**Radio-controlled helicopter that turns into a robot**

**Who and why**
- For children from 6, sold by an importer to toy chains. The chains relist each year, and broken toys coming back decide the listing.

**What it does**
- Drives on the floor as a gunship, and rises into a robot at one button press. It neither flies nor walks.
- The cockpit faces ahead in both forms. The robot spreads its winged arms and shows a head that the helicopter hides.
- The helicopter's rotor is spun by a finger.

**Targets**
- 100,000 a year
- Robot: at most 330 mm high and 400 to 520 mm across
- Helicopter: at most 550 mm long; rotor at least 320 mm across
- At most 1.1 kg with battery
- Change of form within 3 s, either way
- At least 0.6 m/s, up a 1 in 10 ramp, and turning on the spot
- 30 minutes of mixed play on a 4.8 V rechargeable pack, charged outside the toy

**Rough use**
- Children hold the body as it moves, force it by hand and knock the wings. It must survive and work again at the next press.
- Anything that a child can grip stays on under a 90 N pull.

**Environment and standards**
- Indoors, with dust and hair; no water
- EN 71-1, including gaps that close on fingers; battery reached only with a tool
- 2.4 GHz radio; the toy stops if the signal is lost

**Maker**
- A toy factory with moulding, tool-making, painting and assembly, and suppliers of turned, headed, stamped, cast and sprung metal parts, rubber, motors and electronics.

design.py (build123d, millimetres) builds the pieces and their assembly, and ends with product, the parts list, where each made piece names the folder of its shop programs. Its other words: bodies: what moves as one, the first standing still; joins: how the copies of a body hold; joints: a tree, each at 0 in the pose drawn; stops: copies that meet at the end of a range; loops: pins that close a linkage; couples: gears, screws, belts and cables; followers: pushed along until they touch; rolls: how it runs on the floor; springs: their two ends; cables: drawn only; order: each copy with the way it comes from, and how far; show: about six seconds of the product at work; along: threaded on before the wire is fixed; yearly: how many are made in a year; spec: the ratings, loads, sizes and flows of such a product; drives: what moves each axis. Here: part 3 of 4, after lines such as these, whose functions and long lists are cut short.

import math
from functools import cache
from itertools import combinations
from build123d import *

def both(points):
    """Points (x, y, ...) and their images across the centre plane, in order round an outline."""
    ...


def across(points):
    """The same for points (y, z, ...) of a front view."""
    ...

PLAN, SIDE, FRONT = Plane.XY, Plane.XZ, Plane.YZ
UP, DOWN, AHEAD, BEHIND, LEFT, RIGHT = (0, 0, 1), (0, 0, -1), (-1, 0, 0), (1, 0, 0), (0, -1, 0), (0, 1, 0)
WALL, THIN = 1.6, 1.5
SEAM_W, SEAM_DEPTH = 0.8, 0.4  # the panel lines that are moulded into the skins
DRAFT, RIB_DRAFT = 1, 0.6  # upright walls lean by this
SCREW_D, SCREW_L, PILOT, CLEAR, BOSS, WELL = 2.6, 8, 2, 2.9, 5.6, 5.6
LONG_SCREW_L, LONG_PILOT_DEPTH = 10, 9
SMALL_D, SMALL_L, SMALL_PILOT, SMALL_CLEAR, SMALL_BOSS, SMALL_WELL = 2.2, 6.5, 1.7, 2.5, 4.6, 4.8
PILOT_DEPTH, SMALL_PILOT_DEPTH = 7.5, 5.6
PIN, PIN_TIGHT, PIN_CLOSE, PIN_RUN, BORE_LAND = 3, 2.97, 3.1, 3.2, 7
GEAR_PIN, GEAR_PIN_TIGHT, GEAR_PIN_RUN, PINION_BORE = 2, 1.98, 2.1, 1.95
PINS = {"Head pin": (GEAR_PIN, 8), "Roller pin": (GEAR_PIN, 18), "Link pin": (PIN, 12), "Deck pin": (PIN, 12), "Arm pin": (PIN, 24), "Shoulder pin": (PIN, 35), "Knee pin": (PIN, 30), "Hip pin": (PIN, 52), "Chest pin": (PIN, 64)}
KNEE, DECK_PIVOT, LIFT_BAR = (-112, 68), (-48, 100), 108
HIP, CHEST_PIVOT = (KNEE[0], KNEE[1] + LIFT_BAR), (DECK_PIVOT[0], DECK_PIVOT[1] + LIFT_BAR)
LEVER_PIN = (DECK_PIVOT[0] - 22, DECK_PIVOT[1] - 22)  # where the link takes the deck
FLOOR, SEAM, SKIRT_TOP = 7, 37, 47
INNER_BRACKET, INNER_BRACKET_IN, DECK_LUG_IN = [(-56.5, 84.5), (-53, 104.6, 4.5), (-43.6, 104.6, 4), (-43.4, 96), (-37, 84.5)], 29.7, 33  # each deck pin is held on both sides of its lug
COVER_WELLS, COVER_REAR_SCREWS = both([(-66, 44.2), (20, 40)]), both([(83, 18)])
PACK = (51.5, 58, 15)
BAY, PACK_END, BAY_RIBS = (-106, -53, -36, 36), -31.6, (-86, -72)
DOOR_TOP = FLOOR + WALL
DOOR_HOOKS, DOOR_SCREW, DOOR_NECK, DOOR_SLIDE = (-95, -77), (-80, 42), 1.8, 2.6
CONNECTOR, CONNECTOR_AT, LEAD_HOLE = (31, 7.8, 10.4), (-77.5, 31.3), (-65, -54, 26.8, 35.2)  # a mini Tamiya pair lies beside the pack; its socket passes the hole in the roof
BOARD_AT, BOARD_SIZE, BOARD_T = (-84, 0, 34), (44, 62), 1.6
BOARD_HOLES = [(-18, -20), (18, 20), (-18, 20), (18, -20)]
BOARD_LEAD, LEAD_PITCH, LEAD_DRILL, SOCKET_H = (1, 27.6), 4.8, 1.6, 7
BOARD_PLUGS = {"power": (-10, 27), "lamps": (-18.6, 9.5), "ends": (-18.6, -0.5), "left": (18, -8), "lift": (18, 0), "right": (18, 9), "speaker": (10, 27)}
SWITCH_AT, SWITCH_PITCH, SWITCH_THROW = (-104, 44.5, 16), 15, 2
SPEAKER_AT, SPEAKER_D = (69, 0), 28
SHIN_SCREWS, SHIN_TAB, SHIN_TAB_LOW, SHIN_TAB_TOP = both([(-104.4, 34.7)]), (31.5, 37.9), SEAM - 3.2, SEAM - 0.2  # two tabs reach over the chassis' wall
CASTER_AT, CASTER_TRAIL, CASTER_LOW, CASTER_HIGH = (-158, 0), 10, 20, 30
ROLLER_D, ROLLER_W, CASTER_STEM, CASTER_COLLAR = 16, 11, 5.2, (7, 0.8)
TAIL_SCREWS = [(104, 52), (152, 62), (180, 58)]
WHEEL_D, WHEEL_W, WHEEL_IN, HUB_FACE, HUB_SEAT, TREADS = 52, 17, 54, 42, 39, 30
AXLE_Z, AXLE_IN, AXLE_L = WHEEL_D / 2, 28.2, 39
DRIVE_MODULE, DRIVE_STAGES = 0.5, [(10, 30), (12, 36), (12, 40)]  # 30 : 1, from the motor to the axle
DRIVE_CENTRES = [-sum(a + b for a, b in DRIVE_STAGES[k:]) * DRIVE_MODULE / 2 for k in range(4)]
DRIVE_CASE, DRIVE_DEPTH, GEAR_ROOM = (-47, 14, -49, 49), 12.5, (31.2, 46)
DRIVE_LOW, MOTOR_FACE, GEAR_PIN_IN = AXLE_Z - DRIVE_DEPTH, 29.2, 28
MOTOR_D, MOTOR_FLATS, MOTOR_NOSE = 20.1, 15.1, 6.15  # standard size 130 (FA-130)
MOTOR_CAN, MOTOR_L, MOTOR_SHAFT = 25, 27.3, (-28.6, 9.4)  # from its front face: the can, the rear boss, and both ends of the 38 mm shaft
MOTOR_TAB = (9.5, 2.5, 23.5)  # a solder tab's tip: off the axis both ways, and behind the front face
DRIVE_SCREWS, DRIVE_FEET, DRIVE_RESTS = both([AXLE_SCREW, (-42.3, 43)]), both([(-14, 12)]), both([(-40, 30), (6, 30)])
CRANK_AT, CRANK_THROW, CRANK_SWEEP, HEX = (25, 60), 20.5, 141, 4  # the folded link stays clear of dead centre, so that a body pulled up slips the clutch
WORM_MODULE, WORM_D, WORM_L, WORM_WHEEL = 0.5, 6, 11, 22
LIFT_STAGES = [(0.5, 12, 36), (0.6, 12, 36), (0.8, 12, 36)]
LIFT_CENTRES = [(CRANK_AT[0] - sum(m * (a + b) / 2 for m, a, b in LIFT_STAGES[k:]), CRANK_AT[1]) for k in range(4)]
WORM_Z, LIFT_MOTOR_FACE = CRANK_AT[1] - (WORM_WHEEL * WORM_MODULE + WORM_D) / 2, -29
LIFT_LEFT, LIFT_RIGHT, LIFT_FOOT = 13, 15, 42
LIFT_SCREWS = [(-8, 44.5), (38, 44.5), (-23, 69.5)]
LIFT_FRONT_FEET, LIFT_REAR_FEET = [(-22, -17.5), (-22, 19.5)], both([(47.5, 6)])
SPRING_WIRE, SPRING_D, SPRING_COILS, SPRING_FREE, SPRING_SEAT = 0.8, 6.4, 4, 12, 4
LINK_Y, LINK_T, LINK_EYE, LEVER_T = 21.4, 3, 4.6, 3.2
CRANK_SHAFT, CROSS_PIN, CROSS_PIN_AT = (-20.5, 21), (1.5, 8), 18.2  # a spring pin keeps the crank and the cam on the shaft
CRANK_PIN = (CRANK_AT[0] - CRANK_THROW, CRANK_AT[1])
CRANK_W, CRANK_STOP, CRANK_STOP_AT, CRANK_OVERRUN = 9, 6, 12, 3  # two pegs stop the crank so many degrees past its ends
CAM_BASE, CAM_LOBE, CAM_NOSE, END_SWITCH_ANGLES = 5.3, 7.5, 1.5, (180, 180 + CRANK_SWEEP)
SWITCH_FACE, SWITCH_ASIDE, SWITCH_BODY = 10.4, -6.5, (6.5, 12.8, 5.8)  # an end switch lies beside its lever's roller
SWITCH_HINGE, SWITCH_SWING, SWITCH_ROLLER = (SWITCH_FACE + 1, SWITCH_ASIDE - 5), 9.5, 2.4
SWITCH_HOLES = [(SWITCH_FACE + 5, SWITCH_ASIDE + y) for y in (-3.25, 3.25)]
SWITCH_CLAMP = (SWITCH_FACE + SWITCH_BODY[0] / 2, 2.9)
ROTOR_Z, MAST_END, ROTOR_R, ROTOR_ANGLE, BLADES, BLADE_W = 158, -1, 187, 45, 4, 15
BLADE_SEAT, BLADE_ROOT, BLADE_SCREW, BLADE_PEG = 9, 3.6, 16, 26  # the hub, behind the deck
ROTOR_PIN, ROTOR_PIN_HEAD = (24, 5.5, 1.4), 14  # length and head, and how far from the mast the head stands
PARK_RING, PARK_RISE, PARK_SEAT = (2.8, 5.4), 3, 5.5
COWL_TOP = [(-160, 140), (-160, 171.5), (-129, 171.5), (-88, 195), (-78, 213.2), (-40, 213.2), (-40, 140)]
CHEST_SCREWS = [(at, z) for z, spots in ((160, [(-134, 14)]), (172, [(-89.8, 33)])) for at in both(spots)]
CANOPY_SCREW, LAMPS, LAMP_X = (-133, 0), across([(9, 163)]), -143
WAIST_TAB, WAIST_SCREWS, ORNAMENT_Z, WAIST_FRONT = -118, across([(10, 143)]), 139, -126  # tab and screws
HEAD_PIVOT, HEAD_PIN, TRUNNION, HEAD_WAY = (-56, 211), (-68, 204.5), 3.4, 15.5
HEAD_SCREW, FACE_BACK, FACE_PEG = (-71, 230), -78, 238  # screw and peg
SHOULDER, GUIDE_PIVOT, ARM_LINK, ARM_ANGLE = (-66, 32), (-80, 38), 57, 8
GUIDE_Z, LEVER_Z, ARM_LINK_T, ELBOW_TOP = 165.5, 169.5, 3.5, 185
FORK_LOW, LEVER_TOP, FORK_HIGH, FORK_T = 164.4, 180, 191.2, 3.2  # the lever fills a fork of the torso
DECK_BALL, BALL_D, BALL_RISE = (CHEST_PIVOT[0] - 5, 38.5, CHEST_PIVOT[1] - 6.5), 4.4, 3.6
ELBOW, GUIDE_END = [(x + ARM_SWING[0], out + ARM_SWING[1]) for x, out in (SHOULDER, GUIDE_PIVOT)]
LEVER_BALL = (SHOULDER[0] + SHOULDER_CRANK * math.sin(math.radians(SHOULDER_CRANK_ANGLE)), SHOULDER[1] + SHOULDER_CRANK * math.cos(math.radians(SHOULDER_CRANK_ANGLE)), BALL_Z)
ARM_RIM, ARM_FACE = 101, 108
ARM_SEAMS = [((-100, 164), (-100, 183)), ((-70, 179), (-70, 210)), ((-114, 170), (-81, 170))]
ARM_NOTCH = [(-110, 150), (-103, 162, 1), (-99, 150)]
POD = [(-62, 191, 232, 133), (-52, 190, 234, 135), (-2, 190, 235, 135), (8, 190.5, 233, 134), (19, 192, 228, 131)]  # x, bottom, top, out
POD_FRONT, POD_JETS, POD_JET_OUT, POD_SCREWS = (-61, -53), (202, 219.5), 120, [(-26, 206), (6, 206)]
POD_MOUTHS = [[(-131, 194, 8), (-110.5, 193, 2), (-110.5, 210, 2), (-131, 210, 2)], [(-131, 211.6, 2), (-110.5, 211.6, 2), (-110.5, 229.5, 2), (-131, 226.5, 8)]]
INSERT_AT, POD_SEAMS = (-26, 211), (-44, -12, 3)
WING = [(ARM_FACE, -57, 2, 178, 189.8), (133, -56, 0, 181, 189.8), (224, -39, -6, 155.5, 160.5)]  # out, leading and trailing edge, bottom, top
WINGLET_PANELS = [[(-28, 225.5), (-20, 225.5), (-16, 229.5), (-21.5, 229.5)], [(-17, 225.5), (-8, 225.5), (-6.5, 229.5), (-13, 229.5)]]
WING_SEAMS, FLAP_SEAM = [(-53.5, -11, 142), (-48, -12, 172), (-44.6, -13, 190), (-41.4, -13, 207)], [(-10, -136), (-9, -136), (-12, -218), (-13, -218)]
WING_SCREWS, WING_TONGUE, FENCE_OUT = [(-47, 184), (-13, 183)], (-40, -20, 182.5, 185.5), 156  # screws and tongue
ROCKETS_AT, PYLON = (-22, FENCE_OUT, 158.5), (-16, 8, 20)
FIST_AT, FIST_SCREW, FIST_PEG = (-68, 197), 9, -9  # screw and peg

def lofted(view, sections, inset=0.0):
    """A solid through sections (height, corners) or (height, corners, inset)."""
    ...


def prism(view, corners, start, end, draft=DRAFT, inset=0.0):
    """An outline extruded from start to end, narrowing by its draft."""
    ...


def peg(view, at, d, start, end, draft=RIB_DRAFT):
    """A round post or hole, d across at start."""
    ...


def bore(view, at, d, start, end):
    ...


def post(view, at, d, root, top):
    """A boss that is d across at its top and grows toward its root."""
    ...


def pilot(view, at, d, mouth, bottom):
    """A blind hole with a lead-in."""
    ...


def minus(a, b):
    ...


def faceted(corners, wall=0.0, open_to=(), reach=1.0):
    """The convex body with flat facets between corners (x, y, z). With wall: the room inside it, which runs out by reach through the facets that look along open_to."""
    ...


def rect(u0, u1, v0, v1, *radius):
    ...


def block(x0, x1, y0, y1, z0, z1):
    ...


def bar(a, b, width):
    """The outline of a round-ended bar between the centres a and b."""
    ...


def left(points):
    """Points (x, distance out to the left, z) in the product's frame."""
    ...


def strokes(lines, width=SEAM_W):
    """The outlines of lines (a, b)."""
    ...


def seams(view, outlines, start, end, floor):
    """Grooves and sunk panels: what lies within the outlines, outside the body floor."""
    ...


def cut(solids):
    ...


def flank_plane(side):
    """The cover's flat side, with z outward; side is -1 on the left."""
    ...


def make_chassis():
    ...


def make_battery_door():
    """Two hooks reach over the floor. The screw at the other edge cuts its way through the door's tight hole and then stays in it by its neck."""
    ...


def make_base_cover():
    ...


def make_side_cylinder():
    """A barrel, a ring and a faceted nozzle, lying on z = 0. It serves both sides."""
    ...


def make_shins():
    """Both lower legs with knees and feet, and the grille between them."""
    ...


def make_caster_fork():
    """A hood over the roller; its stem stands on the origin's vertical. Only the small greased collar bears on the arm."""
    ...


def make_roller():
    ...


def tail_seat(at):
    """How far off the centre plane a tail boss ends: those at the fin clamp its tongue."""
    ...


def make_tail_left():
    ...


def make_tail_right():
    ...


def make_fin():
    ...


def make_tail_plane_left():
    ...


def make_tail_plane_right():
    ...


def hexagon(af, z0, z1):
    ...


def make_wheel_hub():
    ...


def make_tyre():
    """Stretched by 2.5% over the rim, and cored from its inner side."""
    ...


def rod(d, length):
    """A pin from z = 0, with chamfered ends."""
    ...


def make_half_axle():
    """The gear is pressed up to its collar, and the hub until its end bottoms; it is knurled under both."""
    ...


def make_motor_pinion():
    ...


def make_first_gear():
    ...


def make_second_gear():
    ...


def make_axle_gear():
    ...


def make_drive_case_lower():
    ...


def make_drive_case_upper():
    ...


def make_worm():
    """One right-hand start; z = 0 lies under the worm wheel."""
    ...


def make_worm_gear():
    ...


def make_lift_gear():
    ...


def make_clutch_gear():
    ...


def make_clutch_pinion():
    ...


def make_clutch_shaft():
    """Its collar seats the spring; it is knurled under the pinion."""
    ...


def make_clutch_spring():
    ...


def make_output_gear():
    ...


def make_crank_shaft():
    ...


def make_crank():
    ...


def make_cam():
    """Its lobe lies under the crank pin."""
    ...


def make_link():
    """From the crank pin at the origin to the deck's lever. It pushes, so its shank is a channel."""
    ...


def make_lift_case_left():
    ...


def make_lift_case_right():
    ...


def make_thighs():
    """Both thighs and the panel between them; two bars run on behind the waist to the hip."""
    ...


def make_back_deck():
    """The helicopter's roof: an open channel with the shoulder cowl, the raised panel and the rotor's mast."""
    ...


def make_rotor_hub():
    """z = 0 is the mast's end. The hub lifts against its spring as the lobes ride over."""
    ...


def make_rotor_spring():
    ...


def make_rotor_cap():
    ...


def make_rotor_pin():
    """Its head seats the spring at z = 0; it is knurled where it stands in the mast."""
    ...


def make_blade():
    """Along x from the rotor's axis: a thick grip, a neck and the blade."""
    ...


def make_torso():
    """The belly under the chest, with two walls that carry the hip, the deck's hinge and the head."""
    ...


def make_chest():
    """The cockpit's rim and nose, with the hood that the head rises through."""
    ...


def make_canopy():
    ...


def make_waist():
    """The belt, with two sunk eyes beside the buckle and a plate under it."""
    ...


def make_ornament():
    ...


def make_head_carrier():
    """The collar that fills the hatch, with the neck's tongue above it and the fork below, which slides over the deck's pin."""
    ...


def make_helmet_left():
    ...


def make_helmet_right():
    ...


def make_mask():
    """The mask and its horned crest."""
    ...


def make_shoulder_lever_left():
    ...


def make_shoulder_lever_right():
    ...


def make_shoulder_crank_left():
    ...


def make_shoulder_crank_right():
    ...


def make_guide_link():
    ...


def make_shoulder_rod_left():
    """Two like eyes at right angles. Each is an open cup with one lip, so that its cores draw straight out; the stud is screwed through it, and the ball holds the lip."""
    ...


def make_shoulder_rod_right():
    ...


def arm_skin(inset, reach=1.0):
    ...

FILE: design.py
@cache
def make_arm_shell_left():
    shelf = [(GUIDE_END[0] - 4.5, -120), (GUIDE_END[0] - 4, 4 - GUIDE_END[1], 3), (ELBOW[0] + 3.8, 5.5 - ELBOW[1], 3.6), (ELBOW[0] + 4.5, -120)]
    forearm = [(-52, 178.5), (-48.5, 203), (-4, 198), (-4, 178.5)]
    fist = [(FIST_AT[0] + x, FIST_AT[1]) for x in (FIST_SCREW, FIST_PEG)]
    with BuildPart() as shell:
        add(arm_skin(0))
        cut(arm_skin(WALL))
        shelves = [prism(PLAN, shelf, z - 3, z + 3, 0) & prism(SIDE, rect(-90, -40, z - 1.35, z + 1.35), 116, 80, RIB_DRAFT) for z in (GUIDE_Z - 1.25, ELBOW_TOP + 1.25)]
        shelves += [prism(SIDE, rect(x - 0.9, x + 0.9, GUIDE_Z - 1, ELBOW_TOP + 1), 116, 96, RIB_DRAFT) for x in (ELBOW[0] - 6, ELBOW[0] + 2)]
        add([*[rib & arm_skin(1, 20) for rib in shelves], prism(SIDE, rect(-42, -29, 156, 166, 2), 114.5, 115.6, 10) - prism(SIDE, rect(-39.5, -31.5, 158.5, 163.5, 1), 116, 115.1, 10)])
        add([prism(SIDE, forearm, ARM_FACE - 1, 93) - prism(SIDE, forearm, 93, ARM_FACE, inset=1.8), *[post(SIDE, at, SMALL_BOSS, ARM_FACE - 1, 99) for at in fist]])
        cut([*[bore(SIDE, at, CLEAR, 100, ARM_FACE) for at in POD_SCREWS], *[bore(SIDE, at, SMALL_CLEAR, 100, ARM_FACE) for at in WING_SCREWS],
             prism(SIDE, rect(*WING_TONGUE), 100, ARM_FACE, 0, -0.1), pilot(SIDE, fist[0], SMALL_PILOT, 99, 99 + SMALL_PILOT_DEPTH), pilot(SIDE, fist[1], 2.6, 99, 103),
             *[prism(SIDE, line, ARM_FACE + 0.3, ARM_FACE - SEAM_DEPTH, 0) for line in strokes(ARM_SEAMS)], prism(SIDE, ARM_NOTCH, ARM_FACE + 1, ARM_RIM - 1), *arm_holes()])
    return shell.part


def arm_holes(reach=GUIDE_Z - 4):
    return [bore(PLAN, (x, -out), PIN_TIGHT, reach, ELBOW_TOP + 2.7) for x, out in (ELBOW, GUIDE_END)]


def make_arm_shell_right():
    return mirror(make_arm_shell_left(), about=Plane.XZ)


def pod_skin(inset):
    def section(low, high, out):
        rim = ARM_FACE - 3 * bool(inset)
        return [(-rim, low), (-out, low + 1, 11), (-out, high - 4.5, 11), (-rim, high)]

    ends = [(POD_FRONT[0], -ARM_FACE), (POD_FRONT[1], -140), (POD[-1][0] - 2, -140), (POD[-1][0] - 1, -ARM_FACE)]
    if inset:
        ends = [(POD_FRONT[1] + 5, -100), (POD_FRONT[1] + 6, -140), (POD[-1][0] - 4, -140), (POD[-1][0] - 3, -100)]
    return lofted(FRONT, [(x, section(*rest)) for x, *rest in POD], inset) & prism(PLAN, ends, 180, 240, 0)


def pod_intakes():
    return [prism(FRONT, mouth, POD[0][0], POD_FRONT[1] + 3.4, 2) for mouth in POD_MOUTHS]


@cache
def make_pod_left():
    """The engine pod: two intakes ahead and two nozzles behind."""
    floor, rear = POD_FRONT[1] + 3.4, POD[-1][0] - 2.5
    jets = [(-POD_JET_OUT, z) for z in POD_JETS]
    nozzles = [(-POD_JET_OUT + 1.5, z) for z in (201, 217)]
    with BuildPart() as pod:
        add(pod_skin(0))
        cut(seams(SIDE, [rect(x, x + SEAM_W, 212, 240) for x in POD_SEAMS], ARM_FACE + 1, 140, Pos(0, SEAM_DEPTH, -SEAM_DEPTH) * pod_skin(0)))
        cut([pod_skin(WALL) - [post(SIDE, at, BOSS, 140, ARM_FACE) for at in POD_SCREWS], *pod_intakes()])
        split(bisect_by=SIDE.offset(ARM_FACE))
        add([*[peg(FRONT, at, 12, floor + 0.5, floor - 4.5, 8) for at in jets], *[peg(FRONT, at, 14.5, rear, 29, 8) for at in nozzles]])
        cut([*[peg(FRONT, at, 8, floor - 4.5, floor, 8) for at in jets], *[peg(FRONT, at, 8.5, 29, rear + 1.5, 3) for at in nozzles],
             *[pilot(SIDE, at, PILOT, ARM_FACE, ARM_FACE + PILOT_DEPTH) for at in POD_SCREWS],
             bore(SIDE, (INSERT_AT[0] - 12, INSERT_AT[1]), SMALL_CLEAR, 130, 140), bore(SIDE, (INSERT_AT[0] + 12, INSERT_AT[1]), 2.7, 130, 140)])
    return pod.part


def make_pod_right():
    return mirror(make_pod_left(), about=Plane.XZ)


def make_pod_insert():
    """A louvred blister, lying on z = 0. It serves both sides."""
    blister = both([*[(x, y, z) for x, y in ((-24, 7), (-17, 12.5), (15, 12.5), (24, 6)) for z in (0, 1.5)], (-15, 6, 6.5), (13, 6, 6.5)])
    with BuildPart() as insert:
        add(faceted(blister))
        cut(faceted(blister, THIN, [DOWN]))
        cut(seams(PLAN, [*strokes([((-22, y), (-17, y)) for y in (-3.6, -1.2, 1.2, 3.6)]), *[rect(-13, 11, y - 1.5, y + 1.5) for y in (-9.2, 9.2)]], 0, 7, faceted(blister, SEAM_DEPTH)))
        add([post(PLAN, (-12, 0), SMALL_BOSS, 5.5, 0), post(PLAN, (12, 0), 2.5, 5.5, -2)])
        cut([pilot(PLAN, (-12, 0), SMALL_PILOT, 0, 5.3), *[block(x, x + 1.2, -4.5, 4.5, 6, 7) for x in range(-7, 11, 4)]])
    return insert.part


@cache
def make_wing_left():
    def aerofoil(lead, trail, low, high):
        return [(lead, low), (lead + 0.6, high, 3), (lead + 0.55 * (trail - lead), high), (trail - 0.1, low + 2.6), (trail, low)]

    def hollow(lead, trail, low, high):
        return [(lead + WALL, low - 1), (lead + WALL + 1, high - WALL), (lead + 0.55 * (trail - lead), high - WALL), (trail - WALL, low + 0.6), (trail - WALL + 0.1, low - 1)]

    winglet = left([(-37, 221.5, 160.8), (-6, 221.5, 158.8), (-37, 225, 159.5), (-6, 225, 157.5), (-22, 231, 132.5), (-3, 231, 132.5),
                    *[(x, 233.4, z) for x in (-22, -3) for z in (132.5, 134)]])
    fence = [(-47, 180.5), (-40, 193, 4), (-18, 191.5, 8), (-4, 176.5), (-22, 180.5)]
    skin = lofted(SIDE, [(out, aerofoil(*rest)) for out, *rest in WING])
    x0, x1, top = PYLON[0] + ROCKETS_AT[0], PYLON[1] + ROCKETS_AT[0], PYLON[2] + ROCKETS_AT[2]
    with BuildPart() as wing:
        add(skin)
        # Panel seams
        cut(seams(PLAN, [FLAP_SEAM, *[rect(x0, x1, -out - 1, -out) for x0, x1, out in WING_SEAMS]], 195, 150, Pos(0, 0, -SEAM_DEPTH) * skin))
        panels = [[(x, -out) for x, out in panel] for panel in WINGLET_PANELS]
        add([faceted(winglet) - seams(PLAN, panels, 130, 162, Pos(0, 0, 1.3) * faceted(winglet)),
             prism(SIDE, fence, 150, 160, 0) & prism(PLAN, rect(-60, 0, -FENCE_OUT - 1.3, -FENCE_OUT + 1.3), 175, 195)])
        room = lofted(SIDE, [(out, hollow(*rest)) for out, *rest in WING]) & prism(PLAN, rect(-70, 10, -220, -ARM_FACE - 1.7), 150, 195)
        cut(room - [prism(PLAN, rect(x0 - WALL, x1 + WALL, -FENCE_OUT - 3.3, -FENCE_OUT + 3.3), 190, top - 4.5),
                    *[prism(PLAN, rect(x - 2.3, x + 2.3, -ARM_FACE - 7, -ARM_FACE + 1), 191, z - 2.6) for x, z in WING_SCREWS]])
        add(prism(SIDE, rect(*WING_TONGUE), ARM_FACE + 1, ARM_FACE - 5, RIB_DRAFT))
        # The pylon's socket, with a relief for its gate
        cut([prism(PLAN, rect(x0 - 0.2, x1 + 0.2, -FENCE_OUT - 1.7, -FENCE_OUT + 1.7), top - 6, top),
             prism(PLAN, rect(ROCKETS_AT[0] - 2, ROCKETS_AT[0] + 3, -FENCE_OUT - 1.58, -FENCE_OUT + 1.58), top, top + 0.4), *wing_pilots()])
    return wing.part


def wing_pilots():
    return [peg(SIDE, at, SMALL_PILOT, ARM_FACE, ARM_FACE + SMALL_PILOT_DEPTH) for at in WING_SCREWS]


def make_wing_right():
    return mirror(make_wing_left(), about=Plane.XZ)


def make_rocket_pod():
    """Four tubes and two darts along x, on a pylon. It serves both sides."""
    tubes, darts = across([(6, 6.5), (6, -6.5)]), across([(13.5, -14)])
    rack = across([(1.5, 7.5), (4, 7.5), (4, 5.5), (1.5, 5.5), (1.5, -5.5), (7, -5.5), (14.4, -13.2), (12.9, -14.7), (5.8, -7.5)])
    with BuildPart() as rockets:
        add([peg(FRONT, at, 9.6, 0, end) for at in tubes for end in (-29, 26)] + [peg(FRONT, at, 9, 26, 36, 12) for at in tubes])
        add([peg(FRONT, at, 6, 0, end) for at in darts for end in (-24, 18)] + [peg(FRONT, at, 5.5, -24, -27, 16) for at in darts])
        add([prism(FRONT, outline, 0, end, RIB_DRAFT) for outline in (rack, rect(-1.5, 1.5, 5, PYLON[2])) for end in PYLON[:2]])
        cut([*[peg(FRONT, at, 7, -29, 22) for at in tubes], *[peg(FRONT, at, 3, 36, 24) for at in tubes], *[peg(FRONT, at, 3.4, 18, -19) for at in darts]])
    return rockets.part


def make_fist():
    """Four fingers and the wrist, lying on z = 0. It serves both sides."""
    hand = both([(-15, 8.6, 0), (4, 8.6, 0), (16.5, 5.5, 0), (-13, 7.5, 10), (3, 7.5, 10), (15.5, 4.8, 8)])
    with BuildPart() as fist:
        add(faceted(hand))
        add([prism(PLAN, bar((-17 + abs(y) / 3, y), (-1, y), 3.7), 0, 12.6, 2) for y in (-6.3, -2.1, 2.1, 6.3)])
        cut(faceted(hand, THIN, [DOWN]))
        add([post(PLAN, (FIST_SCREW, 0), SMALL_WELL + 2.2, 8.5, 2), post(PLAN, (FIST_PEG, 0), 2.4, 9, -1)])
        cut([post(PLAN, (FIST_SCREW, 0), SMALL_WELL, 12, 2 + THIN), bore(PLAN, (FIST_SCREW, 0), SMALL_CLEAR, 0, 5)])
    return fist.part


# Board, and the parts that are bought


def make_board():
    with BuildPart() as board:
        with BuildSketch():
            RectangleRounded(*BOARD_SIZE, 2)
            with Locations(*BOARD_HOLES):
                Circle(SMALL_CLEAR / 2, mode=Mode.SUBTRACT)
            with Locations(*[(BOARD_LEAD[0] + way * LEAD_PITCH / 2, BOARD_LEAD[1]) for way in (-1, 1)]):
                Circle(LEAD_DRILL / 2, mode=Mode.SUBTRACT)
        extrude(amount=BOARD_T)
    return board.part


def tapping_screw(d, length, washer=0.0, neck=0.0):
    head, rise = 1.9 * d, 0.83 * d
    flange = [(washer / 2, 0), (washer / 2, 0.6), (head / 2, 0.6)] if washer else [(head / 2, 0)]
    shank = [(d / 2, -neck), (0.35 * d, -neck), (0.35 * d, 0)] if neck else [(d / 2, 0)]
    with BuildPart() as screw:
        with BuildSketch(Plane.XZ):
            Polygon((0, -length), (0.1 * d, -length), (d / 2, 0.8 * d - length), *shank, *flange, (head / 2, 0.58 * rise), (head / 3, rise), (0, rise), align=None)
        revolve(axis=Axis.Z)
        with BuildSketch(Plane.XY.offset(rise)):
            Rectangle(d, 0.2 * d)
            Rectangle(0.2 * d, d)
        extrude(amount=-0.5 * rise, mode=Mode.SUBTRACT)
    return screw.part


def make_ball_stud():
    with BuildPart() as stud:
        with BuildSketch(Plane.XZ):
            Polygon((0, -5.5), (0.3, -5.5), (SMALL_D / 2, -4), (SMALL_D / 2, 0), (1.8, 0), (1.8, 0.5), (1.1, 0.8), (1.1, BALL_RISE), (0, BALL_RISE), align=None)
        revolve(axis=Axis.Z)
        with Locations((0, 0, BALL_RISE)):
            Sphere(BALL_D / 2)
        cut(hexagon(1.5, BALL_RISE + 0.6, BALL_RISE + 3))
    return stud.part


def make_motor():
    """Standard size 130: the front face is z = 0, the flats lie across x."""
    with BuildPart() as motor:
        with BuildSketch():
            Circle(MOTOR_D / 2)
            Rectangle(MOTOR_FLATS, MOTOR_D, mode=Mode.INTERSECT)
        extrude(amount=-MOTOR_CAN)
        add([bore(PLAN, (0, 0), 10, -MOTOR_CAN, -MOTOR_L), bore(PLAN, (0, 0), MOTOR_NOSE, 0, 1.6)])
        with Locations(*[(-MOTOR_TAB[0] + 1.5, y, -MOTOR_TAB[2]) for y in (-MOTOR_TAB[1], MOTOR_TAB[1])]):
            Box(3, 1.5, 0.4)
        cut([bore(PLAN, (0, 0), 2.06, -MOTOR_L, 1.6), bore(PLAN, (0, 0), 12.6, -19.1, -3.9)])
    return motor.part


def make_armature():
    with BuildPart() as armature:
        add([bore(PLAN, (0, 0), 2, *MOTOR_SHAFT), bore(PLAN, (0, 0), 12, -19, -4)])
    return armature.part


def make_pack():
    with BuildPart() as pack:
        with BuildSketch(Plane.YZ):
            RectangleRounded(PACK[1], PACK[2], 7)
        extrude(amount=PACK[0] / 2, both=True)
    return pack.part


def make_battery_connector():
    """The pack's plug, latched into the socket on the board's lead."""
    long, wide, high = CONNECTOR
    with BuildPart() as connector:
        add([block(-long / 2, 0, -wide / 2 + 0.6, wide / 2 - 2, 0.5, high - 0.5), block(-6, long / 2, -wide / 2, wide / 2 - 1.4, 0, high),
             block(-10, 4, wide / 2 - 2.2, wide / 2, high / 2 - 2, high / 2 + 2)])
    return connector.part


def make_speaker():
    with BuildPart() as speaker:
        with BuildSketch(Plane.XZ):
            Polygon((0, 1.5), (12.5, 0.6), (12.5, 0), (SPEAKER_D / 2, 0), (SPEAKER_D / 2, 2.5), (8, 3.5), (8, 5.5), (0, 5.5), align=None)
        revolve(axis=Axis.Z)
    return speaker.part


def make_power_switch():
    """A slide switch with its flange on z = 0 and its knob downward."""
    with BuildPart() as switch:
        add([block(-9.8, 9.8, -2.9, 2.9, 0, 0.5), block(-5.2, 5.2, -2.9, 2.9, 0, 5.5), *[block(x - 0.2, x + 0.2, -0.7, 0.7, 5.5, 8.5) for x in (-3, 0, 3)]])
        cut([*[bore(PLAN, (way * SWITCH_PITCH / 2, 0), SMALL_CLEAR, 0, 1) for way in (-1, 1)],
             block(-1.55 - SWITCH_THROW / 2, 1.55 + SWITCH_THROW / 2, -1.55, 1.55, 0, 1), block(-4.2, 4.2, -2.05, 2.05, 0.5, 3.1)])
    return switch.part


def make_power_knob():
    with BuildPart() as knob:
        add([block(-1.5, 1.5, -1.5, 1.5, -9, 1), block(-3, 3, -2, 2, 0.55, 3.05)])
    return knob.part


def make_end_switch():
    """A subminiature snap switch; its terminals are COM at the lever's hinge, NO and NC. The cam's axis is z, and the switch lies along x from it."""
    (high, long, thick), face, (x, y) = SWITCH_BODY, SWITCH_FACE, SWITCH_HINGE
    with BuildPart() as switch:
        add([Pos(face, SWITCH_ASIDE) * solid for solid in (block(0, high, -long / 2, long / 2, 0, thick), *[block(high, high + 2.5, at - 0.2, at + 0.2, 2.4, 3.4) for at in (-5, 0, 5)])])
        cut([*[bore(PLAN, at, 2, 0, thick) for at in SWITCH_HOLES], bore(PLAN, SWITCH_HINGE, 1.3, 0.85, 4.95), block(face, x, y - 0.45, y + 0.45, 0.85, 4.95)])
    return switch.part


def make_switch_lever():
    """As the cam's lobe presses it; its hinge is the origin."""
    roller = (CAM_LOBE + SWITCH_ROLLER / 2 - SWITCH_HINGE[0], -SWITCH_HINGE[1])
    with BuildPart() as lever:
        add([bore(PLAN, (0, 0), 1.2, 0.9, 4.9), block(-2.1, 0, -0.15, 0.15, 0.9, 4.9), block(-2.1, -1.8, 0, roller[1], 0.9, 4.9), bore(PLAN, roller, SWITCH_ROLLER, 0.9, 4.9)])
    return lever.part


def make_led():
    with BuildPart() as led:
        add([bore(PLAN, (0, 0), 3.8, 0, 1), bore(PLAN, (0, 0), 3, 1, 3.66), *[block(x - 0.25, x + 0.25, -0.25, 0.25, -4, 0) for x in (-1.25, 1.25)]])
        with Locations((0, 0, 3.66)):
            Sphere(1.5)
    return led.part


# Placing


def facing(view, at, height, way=1):
    """A place in a view, with z along its heights or against them."""
    return Plane(view.from_local_coords((*at, height)), x_dir=view.x_dir, z_dir=view.z_dir * way).location


def sideways(at, side, out=0.0):
    """A place at (x, z) with z outward, on the left (-1) or the right (1)."""
    return facing(SIDE, at, -side * out, -side)


def on(side, point):
    """A point (x, distance out, z) on the left (-1) or the right (1)."""
    return point[0], side * point[1], point[2]


def swung(side, pivot):
    return Pos(pivot[0], side * pivot[1]) * Rot(0, 0, side * (90 - ARM_ANGLE))


def rod_place(side):
    start, end = Vector(on(side, LEVER_BALL)), Vector(on(side, DECK_BALL))
    along = (end - start).normalized()
    return Plane(start, x_dir=along, z_dir=Vector(UP) - along * along.Z).location


def switch_place(angle):
    return facing(SIDE, CRANK_AT, LIFT_LEFT) * Rot(0, 0, angle)


if __name__ == "__main__":
    SIDES = (-1, 1)
    screw, small_screw, washer_screw, ball_stud = tapping_screw(SCREW_D, SCREW_L), tapping_screw(SMALL_D, SMALL_L), tapping_screw(SCREW_D, 6.5, 7.6), make_ball_stud()
    motor, armature, gear_pin = make_motor(), make_armature(), rod(GEAR_PIN, 20)
    pinion, first_gear, second_gear, axle_gear, half_axle = make_motor_pinion(), make_first_gear(), make_second_gear(), make_axle_gear(), make_half_axle()
    wheel_hub, tyre, side_cylinder, blade, guide_link = make_wheel_hub(), make_tyre(), make_side_cylinder(), make_blade(), make_guide_link()

    pod_insert, rocket_pod, fist, end_switch, switch_lever, led = make_pod_insert(), make_rocket_pod(), make_fist(), make_end_switch(), make_switch_lever(), make_led()
    long_screw, cross_pin = tapping_screw(SCREW_D, LONG_SCREW_L), rod(*CROSS_PIN)
    pins = {name: rod(*size) for name, size in PINS.items()}

    shafts = [(x, AXLE_Z) for x in DRIVE_CENTRES]
    lift = [sideways(at, 1) for at in LIFT_CENTRES]
    lift_motor = Plane((LIFT_MOTOR_FACE, 0, WORM_Z), x_dir=RIGHT, z_dir=BEHIND).location
    link_angle = math.degrees(math.atan2(LEVER_PIN[1] - CRANK_PIN[1], LEVER_PIN[0] - CRANK_PIN[0]))
    roller_at = (CASTER_AT[0] - CASTER_TRAIL, ROLLER_D / 2)
    rotor = facing(FRONT, (0, ROTOR_Z), MAST_END) * Rot(0, 0, ROTOR_ANGLE)
    blade_places = [rotor * Rot(0, 0, 360 * k / BLADES) for k in range(BLADES)]

    assembly = Compound(children=[
        make_chassis(),  # Chassis-1
        make_base_cover(),  # Base cover-1
        make_shins(),  # Shins-1
        make_battery_door(),  # Battery door-1
        *[flank_plane(s).location * side_cylinder for s in SIDES],  # Side cylinder
        make_tail_left(),  # Tail left-1
        make_tail_right(),  # Tail right-1
        make_fin(),  # Fin-1
        Pos() * make_tail_plane_left(),  # Tail plane left-1
        make_tail_plane_right(),  # Tail plane right-1
        *[facing(PLAN, at, SEAM - WALL - (at in COVER_WELLS), -1) * screw for at in COVER_WELLS + COVER_REAR_SCREWS],  # Cover screw
        *[facing(PLAN, at, SHIN_TAB_TOP) * screw for at in SHIN_SCREWS],  # Shin screw
        *[sideways(at, 1, tail_seat(at) + WALL) * long_screw for at in TAIL_SCREWS],  # Tail screw
        facing(PLAN, DOOR_SCREW, FLOOR + 2.4, -1) * tapping_screw(SMALL_D, SMALL_L, neck=DOOR_NECK),  # Door screw-1

        Pos(*CASTER_AT) * make_caster_fork(),  # Caster fork-1
        sideways(roller_at, 1) * make_roller(),  # Roller-1
        sideways(roller_at, 1, -9) * pins["Roller pin"],  # Roller pin-1
        facing(PLAN, CASTER_AT, CASTER_HIGH + 0.2) * washer_screw,  # Caster screw-1

        facing(PLAN, (0, 0), AXLE_Z, -1) * make_drive_case_lower(),  # Drive case lower-1
        facing(PLAN, (0, 0), AXLE_Z) * make_drive_case_upper(),  # Drive case upper-1
        *[facing(PLAN, at, AXLE_Z + 2.2) * screw for at in DRIVE_SCREWS],  # Drive case screw
        *[facing(PLAN, at, DRIVE_LOW - WALL, -1) * screw for at in DRIVE_FEET],  # Drive foot screw
        *[sideways(shafts[0], s, MOTOR_FACE) * motor for s in SIDES],  # Motor
        *[sideways(shafts[0], s, MOTOR_FACE) * armature for s in SIDES],  # Armature
        *[sideways(shafts[0], s) * pinion for s in SIDES],  # Motor pinion
        *[sideways(shafts[1], s) * first_gear for s in SIDES],  # First gear
        *[sideways(shafts[2], s) * second_gear for s in SIDES],  # Second gear
        *[sideways(at, s, GEAR_PIN_IN) * gear_pin for s in SIDES for at in shafts[1:3]],  # Gear pin
        *[sideways(shafts[3], s) * axle_gear for s in SIDES],  # Axle gear
        *[sideways(shafts[3], s, AXLE_IN) * half_axle for s in SIDES],  # Half axle
        *[sideways(shafts[3], s, WHEEL_IN) * wheel_hub for s in SIDES],  # Wheel hub
        *[sideways(shafts[3], s, WHEEL_IN) * tyre for s in SIDES],  # Tyre

        make_lift_case_left(),  # Lift case left-1
        make_lift_case_right(),  # Lift case right-1
        *[sideways(at, 1, THIN) * small_screw for at in LIFT_SCREWS],  # Lift case screw
        *[facing(PLAN, at, LIFT_FOOT + WALL) * screw for at in LIFT_FRONT_FEET + LIFT_REAR_FEET],  # Lift foot screw
        lift_motor * motor,  # Motor-3
        lift_motor * armature,  # Armature-3
        Plane((LIFT_CENTRES[0][0], 0, WORM_Z), x_dir=UP, z_dir=BEHIND).location * make_worm(),  # Worm-1
        lift[0] * make_worm_gear(),  # Worm gear-1
        lift[1] * make_lift_gear(),  # Lift gear-1
        *[place * Pos(0, 0, -7) * gear_pin for place in lift[:2]],  # Gear pin
        lift[2] * make_clutch_gear(),  # Clutch gear-1
        lift[2] * make_clutch_pinion(),  # Clutch pinion-1
        lift[2] * make_clutch_shaft(),  # Clutch shaft-1
        lift[2] * Pos(0, 0, SPRING_SEAT) * make_clutch_spring(),  # Clutch spring-1
        lift[3] * make_output_gear(),  # Output gear-1
        lift[3] * make_crank_shaft(),  # Crank shaft-1
        lift[3] * make_crank(),  # Crank-1
        lift[3] * make_cam(),  # Cam-1
        *[lift[3] * facing(SIDE, (0, s * CROSS_PIN_AT), -CROSS_PIN[1] / 2) * cross_pin for s in SIDES],  # Cross pin
        *[switch_place(angle) * end_switch for angle in END_SWITCH_ANGLES],  # End switch
        *[switch_place(angle) * Pos(*SWITCH_HINGE) * Rot(0, 0, out) * switch_lever for angle, out in zip(END_SWITCH_ANGLES, (0, SWITCH_SWING))],  # Switch lever
        *[switch_place(angle) * Pos(*SWITCH_CLAMP, SWITCH_BODY[2]) * washer_screw for angle in END_SWITCH_ANGLES],  # End switch screw
        sideways(CRANK_PIN, 1, LINK_Y) * Rot(0, 0, -link_angle) * make_link(),  # Link-1
        sideways(CRANK_PIN, 1, LINK_Y + LINK_T + 0.2) * washer_screw,  # Crank screw-1
        sideways(LEVER_PIN, 1, LINK_Y + (LINK_T - PINS["Link pin"][1]) / 2) * pins["Link pin"],  # Link pin-1

        Pos(*BOARD_AT) * make_board(),  # Board-1
        *[Pos(*BOARD_AT) * Pos(x, y, BOARD_T) * small_screw for x, y in BOARD_HOLES],  # Board screw
        Pos((BAY[0] + BAY[1]) / 2, PACK_END + PACK[1] / 2, DOOR_TOP + PACK[2] / 2) * make_pack(),  # Battery pack-1
        Pos(*CONNECTOR_AT, DOOR_TOP) * make_battery_connector(),  # Battery connector-1
        Pos(*SPEAKER_AT, SEAM) * make_speaker(),  # Speaker-1
        Pos(*SWITCH_AT) * make_power_switch(),  # Power switch-1
        Pos(*SWITCH_AT) * Pos(-SWITCH_THROW / 2, 0, 0) * make_power_knob(),  # Power knob-1
        *[Pos(*SWITCH_AT) * Pos(way * SWITCH_PITCH / 2, 0, 0.5) * small_screw for way in SIDES],  # Switch screw

        make_thighs(),  # Thighs-1
        *[sideways(KNEE, s, 15.5) * pins["Knee pin"] for s in SIDES],  # Knee pin
        make_back_deck(),  # Back deck-1
        *[sideways(DECK_PIVOT, s, INNER_BRACKET_IN + 0.2) * pins["Deck pin"] for s in SIDES],  # Deck pin
        rotor * make_rotor_hub(),  # Rotor hub-1
        rotor * make_rotor_cap(),  # Rotor cap-1
        rotor * Pos(0, 0, ROTOR_PIN_HEAD) * make_rotor_pin(),  # Rotor pin-1
        rotor * Pos(0, 0, PARK_SEAT) * make_rotor_spring(),  # Rotor spring-1
        *[place * Pos(0, 0, BLADE_SEAT) * blade for place in blade_places],  # Blade
        *[place * Pos(BLADE_SCREW, 0, BLADE_SEAT + BLADE_ROOT + THIN) * small_screw for place in blade_places],  # Rotor screw

        make_torso(),  # Torso-1
        sideways(HIP, 1, -26) * pins["Hip pin"],  # Hip pin-1
        sideways(CHEST_PIVOT, 1, -32) * pins["Chest pin"],  # Chest pin-1
        make_chest(),  # Chest-1
        *[facing(PLAN, at, z - WALL, -1) * screw for at, z in CHEST_SCREWS],  # Chest screw
        make_canopy(),  # Canopy-1
        facing(PLAN, CANOPY_SCREW, COWL_TOP[1][1] - WALL, -1) * small_screw,  # Canopy screw-1
        *[facing(FRONT, at, LAMP_X + 0.8, -1) * led for at in LAMPS],  # Lamp
        make_waist(),  # Waist-1
        *[facing(FRONT, at, WAIST_TAB + WALL) * small_screw for at in WAIST_SCREWS],  # Waist screw
        facing(FRONT, (0, ORNAMENT_Z), WAIST_FRONT, -1) * make_ornament(),  # Ornament-1

        make_head_carrier(),  # Head carrier-1
        sideways(HEAD_PIN, 1, -4) * pins["Head pin"],  # Head pin-1
        make_helmet_left(),  # Helmet left-1
        make_helmet_right(),  # Helmet right-1
        sideways(HEAD_SCREW, 1, 2.4) * tapping_screw(SMALL_D, 9.5),  # Head screw-1
        make_mask(),  # Mask-1

        swung(-1, SHOULDER) * make_shoulder_lever_left(),  # Shoulder lever left-1
        swung(1, SHOULDER) * make_shoulder_lever_right(),  # Shoulder lever right-1
        swung(-1, SHOULDER) * make_shoulder_crank_left(),  # Shoulder crank left-1
        swung(1, SHOULDER) * make_shoulder_crank_right(),  # Shoulder crank right-1
        *[Pos(on(s, (*SHOULDER, FORK_HIGH + FORK_T))) * Rot(180, 0, 0) * pins["Shoulder pin"] for s in SIDES],  # Shoulder pin
        *[swung(s, GUIDE_PIVOT) * guide_link for s in SIDES],  # Guide link
        *[Pos(on(s, (*GUIDE_PIVOT, GUIDE_Z + ARM_LINK_T + 0.2))) * washer_screw for s in SIDES],  # Guide screw
        *[Pos(on(s, LEVER_BALL)) * Pos(0, 0, -BALL_RISE) * ball_stud for s in SIDES],  # Ball stud
        *[sideways(DECK_BALL[::2], s, DECK_BALL[1] - BALL_RISE) * ball_stud for s in SIDES],  # Ball stud
        rod_place(-1) * make_shoulder_rod_left(),  # Shoulder rod left-1
        rod_place(1) * make_shoulder_rod_right(),  # Shoulder rod right-1
        *[Pos(on(s, (*at, GUIDE_Z - 2.25))) * pins["Arm pin"] for s in SIDES for at in (ELBOW, GUIDE_END)],  # Arm pin

        Pos() * make_arm_shell_left(),  # Arm shell left-1
        make_arm_shell_right(),  # Arm shell right-1
        Pos() * make_pod_left(),  # Pod left-1
        make_pod_right(),  # Pod right-1
        Pos() * make_wing_left(),  # Wing left-1
        make_wing_right(),  # Wing right-1
        *[sideways(INSERT_AT, s, POD[1][3]) * pod_insert for s in SIDES],  # Pod insert
        *[Pos(on(s, ROCKETS_AT)) * rocket_pod for s in SIDES],  # Rocket pod
        *[sideways(FIST_AT, s, ARM_RIM) * Rot(180, 0, 0) * fist for s in SIDES],  # Fist
        *[sideways(at, s, ARM_FACE - WALL) * Rot(180, 0, 0) * screw for s in SIDES for at in POD_SCREWS],  # Pod screw
        *[sideways(at, s, ARM_FACE - WALL) * Rot(180, 0, 0) * small_screw for s in SIDES for at in WING_SCREWS],  # Wing screw
        *[sideways(INSERT_AT, s, POD[1][3] - WALL) * Pos(-12, 0, 0) * Rot(180, 0, 0) * small_screw for s in SIDES],  # Insert screw
        *[sideways(FIST_AT, s, ARM_RIM) * Rot(180, 0, 0) * Pos(FIST_SCREW, 0, 2 + THIN) * small_screw for s in SIDES],  # Fist screw
    ])


def copies(name, first, last=None):
    """Name-1 to name-first, or name-first to name-last."""
    return [f"{name}-{k}" for k in (range(first, last + 1) if last else range(1, first + 1))]


def side_point(at, y=0.0):
    return [at[0], y, at[1]]


def put(names, way, travel):
    return {"put": [names] if isinstance(names, str) else names, "from": list(way), "travel": travel}


def hinge(name, carrier, body, at, axis=LEFT, **more):
    return {"name": name, "type": "hinge", "on": carrier, "moves": body, "at": list(at), "axis": list(axis), **more}


def mesh(follows, drive, ratio, *between):
    return {"follows": follows, "drive": drive, "ratio": ratio, "between": list(between)}


def tapping(name, d, length):
    return {"bought": name, "material": "steel", "finish": "nickel", "threads": [{"male": True, "d": d, "pitch": -0.45 * d, "from": [0, 0, 0], "to": [0, 0, -length]}]}


def twin(d, first, way, last, colours=("red", "black"), spread=RIGHT):
    """Two wires. first and last: (body, the place of each wire, heading). way: (body, place, heading) of the pair, which lies side by side along spread."""
    def wire(k):
        aside = Vector(spread) * (d * (1.1 * k - 0.55))
        return [[first[0], list(first[1][k]), list(first[2])], *[[body, list(Vector(at) + aside), list(heading)] for body, at, heading in way], [last[0], list(last[1][k]), list(last[2])]]

    return [{"d": d, "finish": f"{colour} plastic", "through": wire(k)} for k, colour in enumerate(colours)]


def socket(name, *pins, along=RIGHT):
    """Where two wires go down into a socket of the board."""
    return "base", [Vector(BOARD_AT) + Vector(*BOARD_PLUGS[name], BOARD_T + SOCKET_H) + Vector(along) * pin for pin in pins], DOWN


def in_base(*points):
    return [("base", at, heading) for at, heading in points]


BLUE, TURQUOISE, GOLD, SILVER, BLACK, WHITE = "#173c8c plastic", "#1497b8 paint", "#d6a35c paint", "#d2d4d8 paint", "#17171a plastic", "#efece2 plastic"
POM = "acetal (POM)"
MADE = [
    ("ABS", BLUE, ["Chassis", "Base cover", "Shins", "Battery door", "Tail left", "Tail right", "Fin", "Tail plane left", "Tail plane right", "Thighs", "Back deck", "Rotor cap",
                   "Torso", "Head carrier", "Helmet left", "Helmet right", "Arm shell left", "Arm shell right",
                   "Pod left", "Pod right", "Wing left", "Wing right", "Rocket pod"]),
    ("ABS", TURQUOISE, ["Chest", "Waist", "Pod insert"]),
    ("ABS", GOLD, ["Side cylinder", "Ornament"]),
    ("ABS", SILVER, ["Wheel hub", "Fist"]),
    ("ABS", BLACK, ["Canopy"]),
    ("PA6", BLACK, ["Drive case lower", "Drive case upper", "Lift case left", "Lift case right", "Shoulder rod left", "Shoulder rod right"]),
    ("PA6", BLUE, ["Rotor hub"]),
    ("PVC", GOLD, ["Mask"]),
    ("PP", BLACK, ["Blade"]),
    ("TPE", "black rubber", ["Tyre"]),
    (POM, WHITE, ["Caster fork", "Roller", "Motor pinion", "Second gear", "Worm gear", "Clutch gear", "Output gear", "Cam"]),
    (POM, BLUE, ["Shoulder lever left", "Shoulder lever right", "Shoulder crank left", "Shoulder crank right", "Guide link"]),
    (POM, BLACK, ["Link"]),
    ("PA6-GF30", BLACK, ["Crank"]),
    ("PA6", WHITE, ["First gear", "Axle gear", "Worm", "Lift gear", "Clutch pinion"]),
    ("bolt steel 23MnB4", "nickel", ["Half axle"]),
    ("cold-heading steel C10C", "nickel", ["Clutch shaft", "Rotor pin"]),
    ("free-cutting steel 11SMnPb30", "nickel", ["Crank shaft"]),
    ("spring steel", "steel", ["Clutch spring", "Rotor spring"]),
    ("FR4", "green", ["Board"]),
]
STANDARD = {
    "TAPPING 2.6x8": ["Cover screw", "Shin screw", "Drive case screw", "Drive foot screw", "Lift foot screw", "Chest screw", "Pod screw"],
    "TAPPING 2.2x6.5": ["Lift case screw", "Board screw", "Switch screw", "Rotor screw", "Canopy screw", "Waist screw", "Wing screw", "Insert screw", "Fist screw"],
    "TAPPING 2.6x10": ["Tail screw"], "TAPPING 2.2x9.5": ["Head screw"], "ISO2338 2x20": ["Gear pin"], "LED 3": ["Lamp"],
}
MOTOR = "brushed DC motor, size 130, 4.8 V 3 W, knurled shaft, with 100 nF and PTC"
SLIDE_SWITCH, SNAP_SWITCH = "slide switch SS12F15, 50 V 0.5 A", "subminiature snap switch 12.8 x 6.5 x 5.8 with roller lever, 30 V 1 A"
UNITS = {
    "Motor": {"bought": MOTOR, "material": "steel", "finish": "zinc steel", "grams": 12},
    "Armature": {"bought": MOTOR, "material": "steel", "finish": "steel", "grams": 5},
    "Power switch": {"bought": SLIDE_SWITCH, "material": "steel", "finish": "nickel", "grams": 1},
    "Power knob": {"bought": SLIDE_SWITCH, "material": "PA6", "finish": BLACK, "grams": 0.2},
    "End switch": {"bought": SNAP_SWITCH, "material": "PA6", "finish": BLACK, "grams": 0.5},
    "Switch lever": {"bought": SNAP_SWITCH, "material": "steel", "finish": "steel", "grams": 0.15},
    "Battery pack": {"bought": "NiMH battery pack, 4 x AA, 4.8 V 700 mAh, with PTC strap and flying lead", "material": "PVC", "finish": "green plastic", "grams": 90},
    "Battery connector": {"bought": "mini Tamiya plug and socket, keyed and latching, 10 A", "material": "PA6", "finish": WHITE, "grams": 2.5},
    "Speaker": {"bought": "speaker 28 mm, 8 ohm 0.5 W", "material": "steel", "finish": "zinc steel", "grams": 5},
    **{name: {"bought": f"knurled pin {d} x {length}", "material": "steel", "finish": "nickel"} for name, (d, length) in PINS.items()},
    "Cross pin": {"bought": "spring pin ISO 8752 1.5 x 8", "material": "steel", "finish": "blackened steel"},
    "Door screw": tapping("captive tapping screw 2.2 x 6.5", SMALL_D, SMALL_L),
    "Ball stud": tapping("ball stud 4.4 with tapping shank 2.2 x 5.5", SMALL_D, 5.5),
    **{name: tapping("washer-head tapping screw 2.6 x 6.5", SCREW_D, 6.5) for name in ("Caster screw", "Crank screw", "Guide screw", "End switch screw")},
}

bodies = {
    "base": ["Chassis-1"],
    "caster": ["Caster fork-1", "Roller pin-1", "Caster screw-1"],
    "roller": ["Roller-1"],
    "worm": ["Armature-3", "Worm-1"],
    "worm gear": ["Worm gear-1"],
    "lift gear": ["Lift gear-1"],
    "clutch": ["Clutch gear-1", "Clutch pinion-1", "Clutch shaft-1", "Clutch spring-1"],
    "crank": ["Output gear-1", "Crank shaft-1", "Crank-1", "Cam-1", "Crank screw-1", *copies("Cross pin", 2)],
    "link": ["Link-1"],
    "raised switch": ["Switch lever-1"],
    "folded switch": ["Switch lever-2"],
    "power knob": ["Power knob-1"],
    "thighs": ["Thighs-1"],
    "deck": ["Back deck-1", "Link pin-1", "Head pin-1", "Rotor pin-1", "Rotor spring-1", "Ball stud-3", "Ball stud-4"],
    "rotor": ["Rotor hub-1", "Rotor cap-1", *copies("Blade", BLADES), *copies("Rotor screw", BLADES)],
    "chest": ["Torso-1", "Hip pin-1", "Chest pin-1", "Chest-1", "Canopy-1", "Canopy screw-1", "Waist-1", "Ornament-1",
              *copies("Chest screw", 4), *copies("Lamp", 2), *copies("Waist screw", 2), *copies("Guide screw", 2), *copies("Shoulder pin", 2)],
    "head": ["Head carrier-1", "Helmet left-1", "Helmet right-1", "Head screw-1", "Mask-1"],
}
joints = [
    hinge("lift", "base", "crank", side_point(CRANK_AT), range=[-CRANK_OVERRUN, CRANK_SWEEP + CRANK_OVERRUN]),
    hinge("clutch", "base", "clutch", side_point(LIFT_CENTRES[2])),
    hinge("lift gear", "base", "lift gear", side_point(LIFT_CENTRES[1], 4)),
    hinge("worm gear", "base", "worm gear", side_point(LIFT_CENTRES[0], 4)),
    hinge("worm", "base", "worm", (LIFT_MOTOR_FACE, 0, WORM_Z), BEHIND),
    hinge("crank pin", "crank", "link", side_point(CRANK_PIN, LINK_Y + LINK_T / 2)),
    hinge("deck", "base", "deck", side_point(DECK_PIVOT)),
    hinge("knee", "base", "thighs", side_point(KNEE)),
    hinge("chest", "deck", "chest", side_point(CHEST_PIVOT)),
    hinge("head", "chest", "head", side_point(HEAD_PIVOT)),
    # The rotor is spun only on the helicopter; its spring and face cam bring it to rest as an X
    {"name": "rotor", "type": "turn-slide", "on": "deck", "moves": "rotor", "at": [MAST_END + 4, 0, ROTOR_Z], "axis": list(BEHIND), "range": [0, PARK_RISE],
     "after": {"lift": CRANK_SWEEP}, "holds_by": ["Rotor hub-1", "Back deck-1"]},
    hinge("caster", "base", "caster", (*CASTER_AT, CASTER_LOW + 5), UP),
    hinge("roller", "caster", "roller", (CASTER_AT[0] - CASTER_TRAIL, 0, ROLLER_D / 2)),
    {"name": "power", "type": "slide", "on": "base", "moves": "power knob", "at": list(SWITCH_AT), "axis": list(BEHIND), "range": [0, SWITCH_THROW], "holds_by": ["Power knob-1", "Power switch-1"]},
    *[hinge(f"{end} switch", "base", f"{end} switch", (switch_place(angle) * Pos(*SWITCH_HINGE, SWITCH_BODY[2] / 2)).position, range=span)
      for end, angle, span in zip(("raised", "folded"), END_SWITCH_ANGLES, ([-0.5, SWITCH_SWING], [-SWITCH_SWING - 0.5, 0]))],
]
loops = [
    {"between": ["link", "deck"], "at": side_point(LEVER_PIN, LINK_Y + LINK_T / 2), "axis": list(LEFT)},
    {"between": ["thighs", "chest"], "at": side_point(HIP), "axis": list(LEFT)},
    {"between": ["head", "deck"], "type": "slot", "at": side_point(HEAD_PIN), "axis": list(LEFT), "along": list(Vector(side_point(minus((*HEAD_PIN, 0), (*HEAD_PIVOT, 0)))).normalized())},
]
couples = [
    mesh("clutch", "lift", -LIFT_STAGES[2][2] / LIFT_STAGES[2][1], "Clutch pinion-1", "Output gear-1"),
    mesh("lift gear", "clutch", -LIFT_STAGES[1][2] / LIFT_STAGES[1][1], "Lift gear-1", "Clutch gear-1"),
    mesh("worm gear", "lift gear", -LIFT_STAGES[0][2] / LIFT_STAGES[0][1], "Worm gear-1", "Lift gear-1"),
    mesh("worm", "worm gear", -WORM_WHEEL, "Worm-1", "Worm gear-1"),
]
joins = [
    ["Speaker-1", "Chassis-1", "glue"], ["Roller pin-1", "Caster fork-1", "press"], ["Worm-1", "Armature-3", "press"], ["Clutch pinion-1", "Clutch shaft-1", "press"],
    *[[name, "Crank shaft-1", "press"] for name in ("Output gear-1", "Crank-1", "Cam-1")],
    *[[name, "Back deck-1", "press"] for name in ("Link pin-1", "Head pin-1", "Rotor pin-1")],
    ["Hip pin-1", "Torso-1", "press"], ["Chest pin-1", "Torso-1", "press"], ["Ornament-1", "Waist-1", "glue"], ["Mask-1", "Helmet left-1", "glue"],
]
# At 4.8 V a 130 motor turns at 11,000 rpm free and stalls at 5 mN m. A spur stage passes 90% on, and the worm 35%.
# Wheels: 1 mN m at 8,800 rpm. Lift: 1.7 mN m at 7,300 rpm for its two seconds; its peak is where the clutch slips.
drives = [{"joint": "lift", "by": ["Motor-3", "Armature-3"], "rated": 0.25, "peak": 0.55, "speed": 73}]
gear_steps, arm_steps, link_steps = [], [], []

for n, (hand, s) in enumerate((("left", -1), ("right", 1)), 1):
    outward, inward, two = (0, s, 0), (0, -s, 0), (2 * n - 1, 2 * n)
    arm = [f"Arm shell {hand}-1", f"Pod {hand}-1", f"Wing {hand}-1", *[f"{name}-{n}" for name in ("Pod insert", "Rocket pod", "Fist", "Insert screw", "Fist screw")],
           *copies("Pod screw", *two), *copies("Wing screw", *two), *copies("Arm pin", *two)]
    bodies |= {
        f"{hand} wheel": [f"{name}-{n}" for name in ("Half axle", "Axle gear", "Wheel hub", "Tyre")],
        f"{hand} second gear": [f"Second gear-{n}"],
        f"{hand} first gear": [f"First gear-{n}"],
        f"{hand} motor": [f"Armature-{n}", f"Motor pinion-{n}"],
        f"{hand} lever": [f"Shoulder lever {hand}-1", f"Shoulder crank {hand}-1", f"Ball stud-{n}"],  # one body until the detent yields
        f"{hand} guide": [f"Guide link-{n}"],
        f"{hand} rod": [f"Shoulder rod {hand}-1"],
        f"{hand} arm": arm,
    }
    train = [f"{hand} {name}" for name in ("motor", "first gear", "second gear", "wheel")]
    wheels = [f"{name}-{n}" for name in ("Motor pinion", "First gear", "Second gear", "Axle gear")]
    joints += [
        *[hinge(name, "base", name, (x, s * sum(GEAR_ROOM) / 2, AXLE_Z)) for name, x in zip(train, DRIVE_CENTRES)],
        hinge(f"{hand} shoulder", "chest", f"{hand} lever", on(s, (*SHOULDER, LEVER_Z + 10)), UP),
        hinge(f"{hand} elbow", f"{hand} lever", f"{hand} arm", on(s, (*ELBOW, LEVER_Z)), UP),
        hinge(f"{hand} guide", "chest", f"{hand} guide", on(s, (*GUIDE_PIVOT, GUIDE_Z + 2)), UP),
        {"name": f"{hand} rod", "type": "ball", "on": f"{hand} lever", "moves": f"{hand} rod", "at": list(on(s, LEVER_BALL)), "axis": list(UP)},
    ]
    loops += [
        {"between": [f"{hand} guide", f"{hand} arm"], "at": list(on(s, (*GUIDE_END, LEVER_Z))), "axis": list(UP)},
        {"between": [f"{hand} rod", "deck"], "type": "ball", "at": list(on(s, DECK_BALL)), "axis": list(LEFT)},
    ]
    couples += [mesh(train[k], train[k + 1], -DRIVE_STAGES[k][1] / DRIVE_STAGES[k][0], wheels[k], wheels[k + 1]) for k in (2, 1, 0)]
    drives.append({"joint": f"{hand} wheel", "by": [f"Motor-{n}", f"Armature-{n}"], "rated": 0.022, "peak": 0.11, "speed": 1760})
    joins += [
        [f"Motor pinion-{n}", f"Armature-{n}", "press"], [f"Axle gear-{n}", f"Half axle-{n}", "press"], [f"Wheel hub-{n}", f"Half axle-{n}", "press"],
        [f"Tyre-{n}", f"Wheel hub-{n}", "press"],  # it is stretched on
        [f"Side cylinder-{n}", "Base cover-1", "glue"], [f"Tail plane {hand}-1", f"Tail {hand}-1", "glue"], [f"Rocket pod-{n}", f"Wing {hand}-1", "glue"], [f"Lamp-{n}", "Chest-1", "glue"],
        [f"Knee pin-{n}", "Base cover-1", "press"], [f"Deck pin-{n}", "Base cover-1", "press"],
        *[[pin, f"Arm shell {hand}-1", "press"] for pin in copies("Arm pin", *two)],
        [f"Shoulder pin-{n}", "Torso-1", "press"], [f"Cross pin-{n}", "Crank shaft-1", "press"],
    ]
    gear_steps += [
        {"group": f"{hand} wheel", "steps": [{"put": [f"Wheel hub-{n}"]}, put(f"Tyre-{n}", inward, 20)]},
        {"group": f"{hand} axle", "steps": [{"put": [f"Half axle-{n}"]}, put(f"Axle gear-{n}", inward, 22), put(f"@{hand} wheel", outward, 20)]},
        {"group": f"{hand} train", "steps": [
            {"put": [f"Motor-{n}", f"Armature-{n}"]}, put(f"Motor pinion-{n}", outward, 10), put(f"First gear-{n}", outward, 20), put(f"Gear pin-{two[0]}", outward, 22),
            put(f"Second gear-{n}", outward, 20), put(f"Gear pin-{two[1]}", outward, 22), put(f"@{hand} axle", outward, 25)]},
    ]
    link_steps += [
        put(f"Guide link-{n}", UP, 60), put(f"Guide screw-{n}", UP, 50),
        {"group": f"{hand} lever", "steps": [{"put": [f"Shoulder lever {hand}-1"]}, put(f"Shoulder crank {hand}-1", UP, 15)]},
        put(f"@{hand} lever", outward, 30), put(f"Shoulder pin-{n}", UP, 55), put(f"Shoulder rod {hand}-1", outward, 40), put(f"Ball stud-{n}", UP, 30), put(f"Ball stud-{n + 2}", outward, 30),
    ]
    arm_steps += [
        {"group": f"{hand} pod", "steps": [{"put": [f"Pod {hand}-1"]}, put(f"Pod insert-{n}", outward, 10), put(f"Insert screw-{n}", inward, 35)]},
        {"group": f"{hand} wing", "steps": [{"put": [f"Wing {hand}-1"]}, put(f"Rocket pod-{n}", DOWN, 30)]},
        {"group": f"{hand} arm", "steps": [
            {"put": [f"Arm shell {hand}-1"]}, put(f"@{hand} wing", outward, 20), put(copies("Wing screw", *two), inward, 30), put(f"@{hand} pod", outward, 20),
            put(copies("Pod screw", *two), inward, 30), put(f"Fist-{n}", inward, 20), put(f"Fist screw-{n}", inward, 25)]},
        put(f"@{hand} arm", outward, 40), put(copies("Arm pin", *two), DOWN, 30),
    ]

order = [
    # Gearboxes
    *gear_steps,
    {"group": "drive", "steps": [
        {"put": ["Drive case lower-1"]},
        put("@left train", UP, 30), put("@right train", UP, 30),
        put("Drive case upper-1", UP, 20), put(copies("Drive case screw", 4), UP, 25)]},
    {"group": "lift motor", "steps": [{"put": ["Motor-3", "Armature-3"]}, put("Worm-1", BEHIND, 12)]},
    {"group": "clutch", "steps": [{"put": ["Clutch shaft-1"]}, put("Clutch spring-1", LEFT, 30), put("Clutch gear-1", LEFT, 25), put("Clutch pinion-1", LEFT, 20)]},
    {"group": "output", "steps": [{"put": ["Output gear-1"]}, put("Crank shaft-1", LEFT, 45)]},
    {"group": "lift", "steps": [
        {"put": ["Lift case left-1"]}, put(copies("Gear pin", 5, 6), RIGHT, 25), put("@lift motor", RIGHT, 25), put("Worm gear-1", RIGHT, 25), put("@output", RIGHT, 40),
        put("@clutch", RIGHT, 40), put("Lift gear-1", RIGHT, 25), put("Lift case right-1", RIGHT, 30), put(copies("Lift case screw", 3), RIGHT, 25),
        put("Crank-1", RIGHT, 15), put("Cam-1", LEFT, 15), put(copies("Cross pin", 2), UP, 25),
        *[put([f"End switch-{n}", f"Switch lever-{n}"], LEFT, 15) for n in (1, 2)], put(copies("End switch screw", 2), LEFT, 15)]},
    # Base
    {"put": ["Chassis-1"]}, put("Shins-1", UP, 60), put(copies("Shin screw", 2), UP, 35),
    {"group": "caster", "steps": [{"put": ["Caster fork-1"]}, put("Roller-1", DOWN, 20), put("Roller pin-1", LEFT, 25)]},
    put("@caster", DOWN, 20), put("Caster screw-1", UP, 15),
    put(["Power switch-1", "Power knob-1"], UP, 40), put(copies("Switch screw", 2), UP, 35), put("Speaker-1", UP, 15),
    put("@drive", UP, 40), put(copies("Drive foot screw", 2), DOWN, 20), put("@lift", UP, 40), put(copies("Lift foot screw", 4), UP, 45),
    put("Link-1", RIGHT, 40), put("Crank screw-1", RIGHT, 40),
    put("Board-1", UP, 20), put(copies("Board screw", 4), UP, 20),
    {"group": "tail", "steps": [
        {"put": ["Tail left-1"]}, put("Fin-1", RIGHT, 10), put("Tail right-1", RIGHT, 20), put(copies("Tail screw", 3), RIGHT, 30),
        put("Tail plane left-1", LEFT, 15), put("Tail plane right-1", RIGHT, 15)]},
    put("@tail", UP, 20),
    # The upper body is closed on the bench
    {"group": "deck", "steps": [
        {"put": ["Back deck-1"]}, put("Head pin-1", LEFT, 70), put("Rotor hub-1", BEHIND, 20), put("Rotor spring-1", BEHIND, 20), put("Rotor pin-1", BEHIND, 30),
        put(copies("Blade", BLADES), BEHIND, 20), put("Rotor cap-1", BEHIND, 15), put(copies("Rotor screw", BLADES), BEHIND, 15)]},
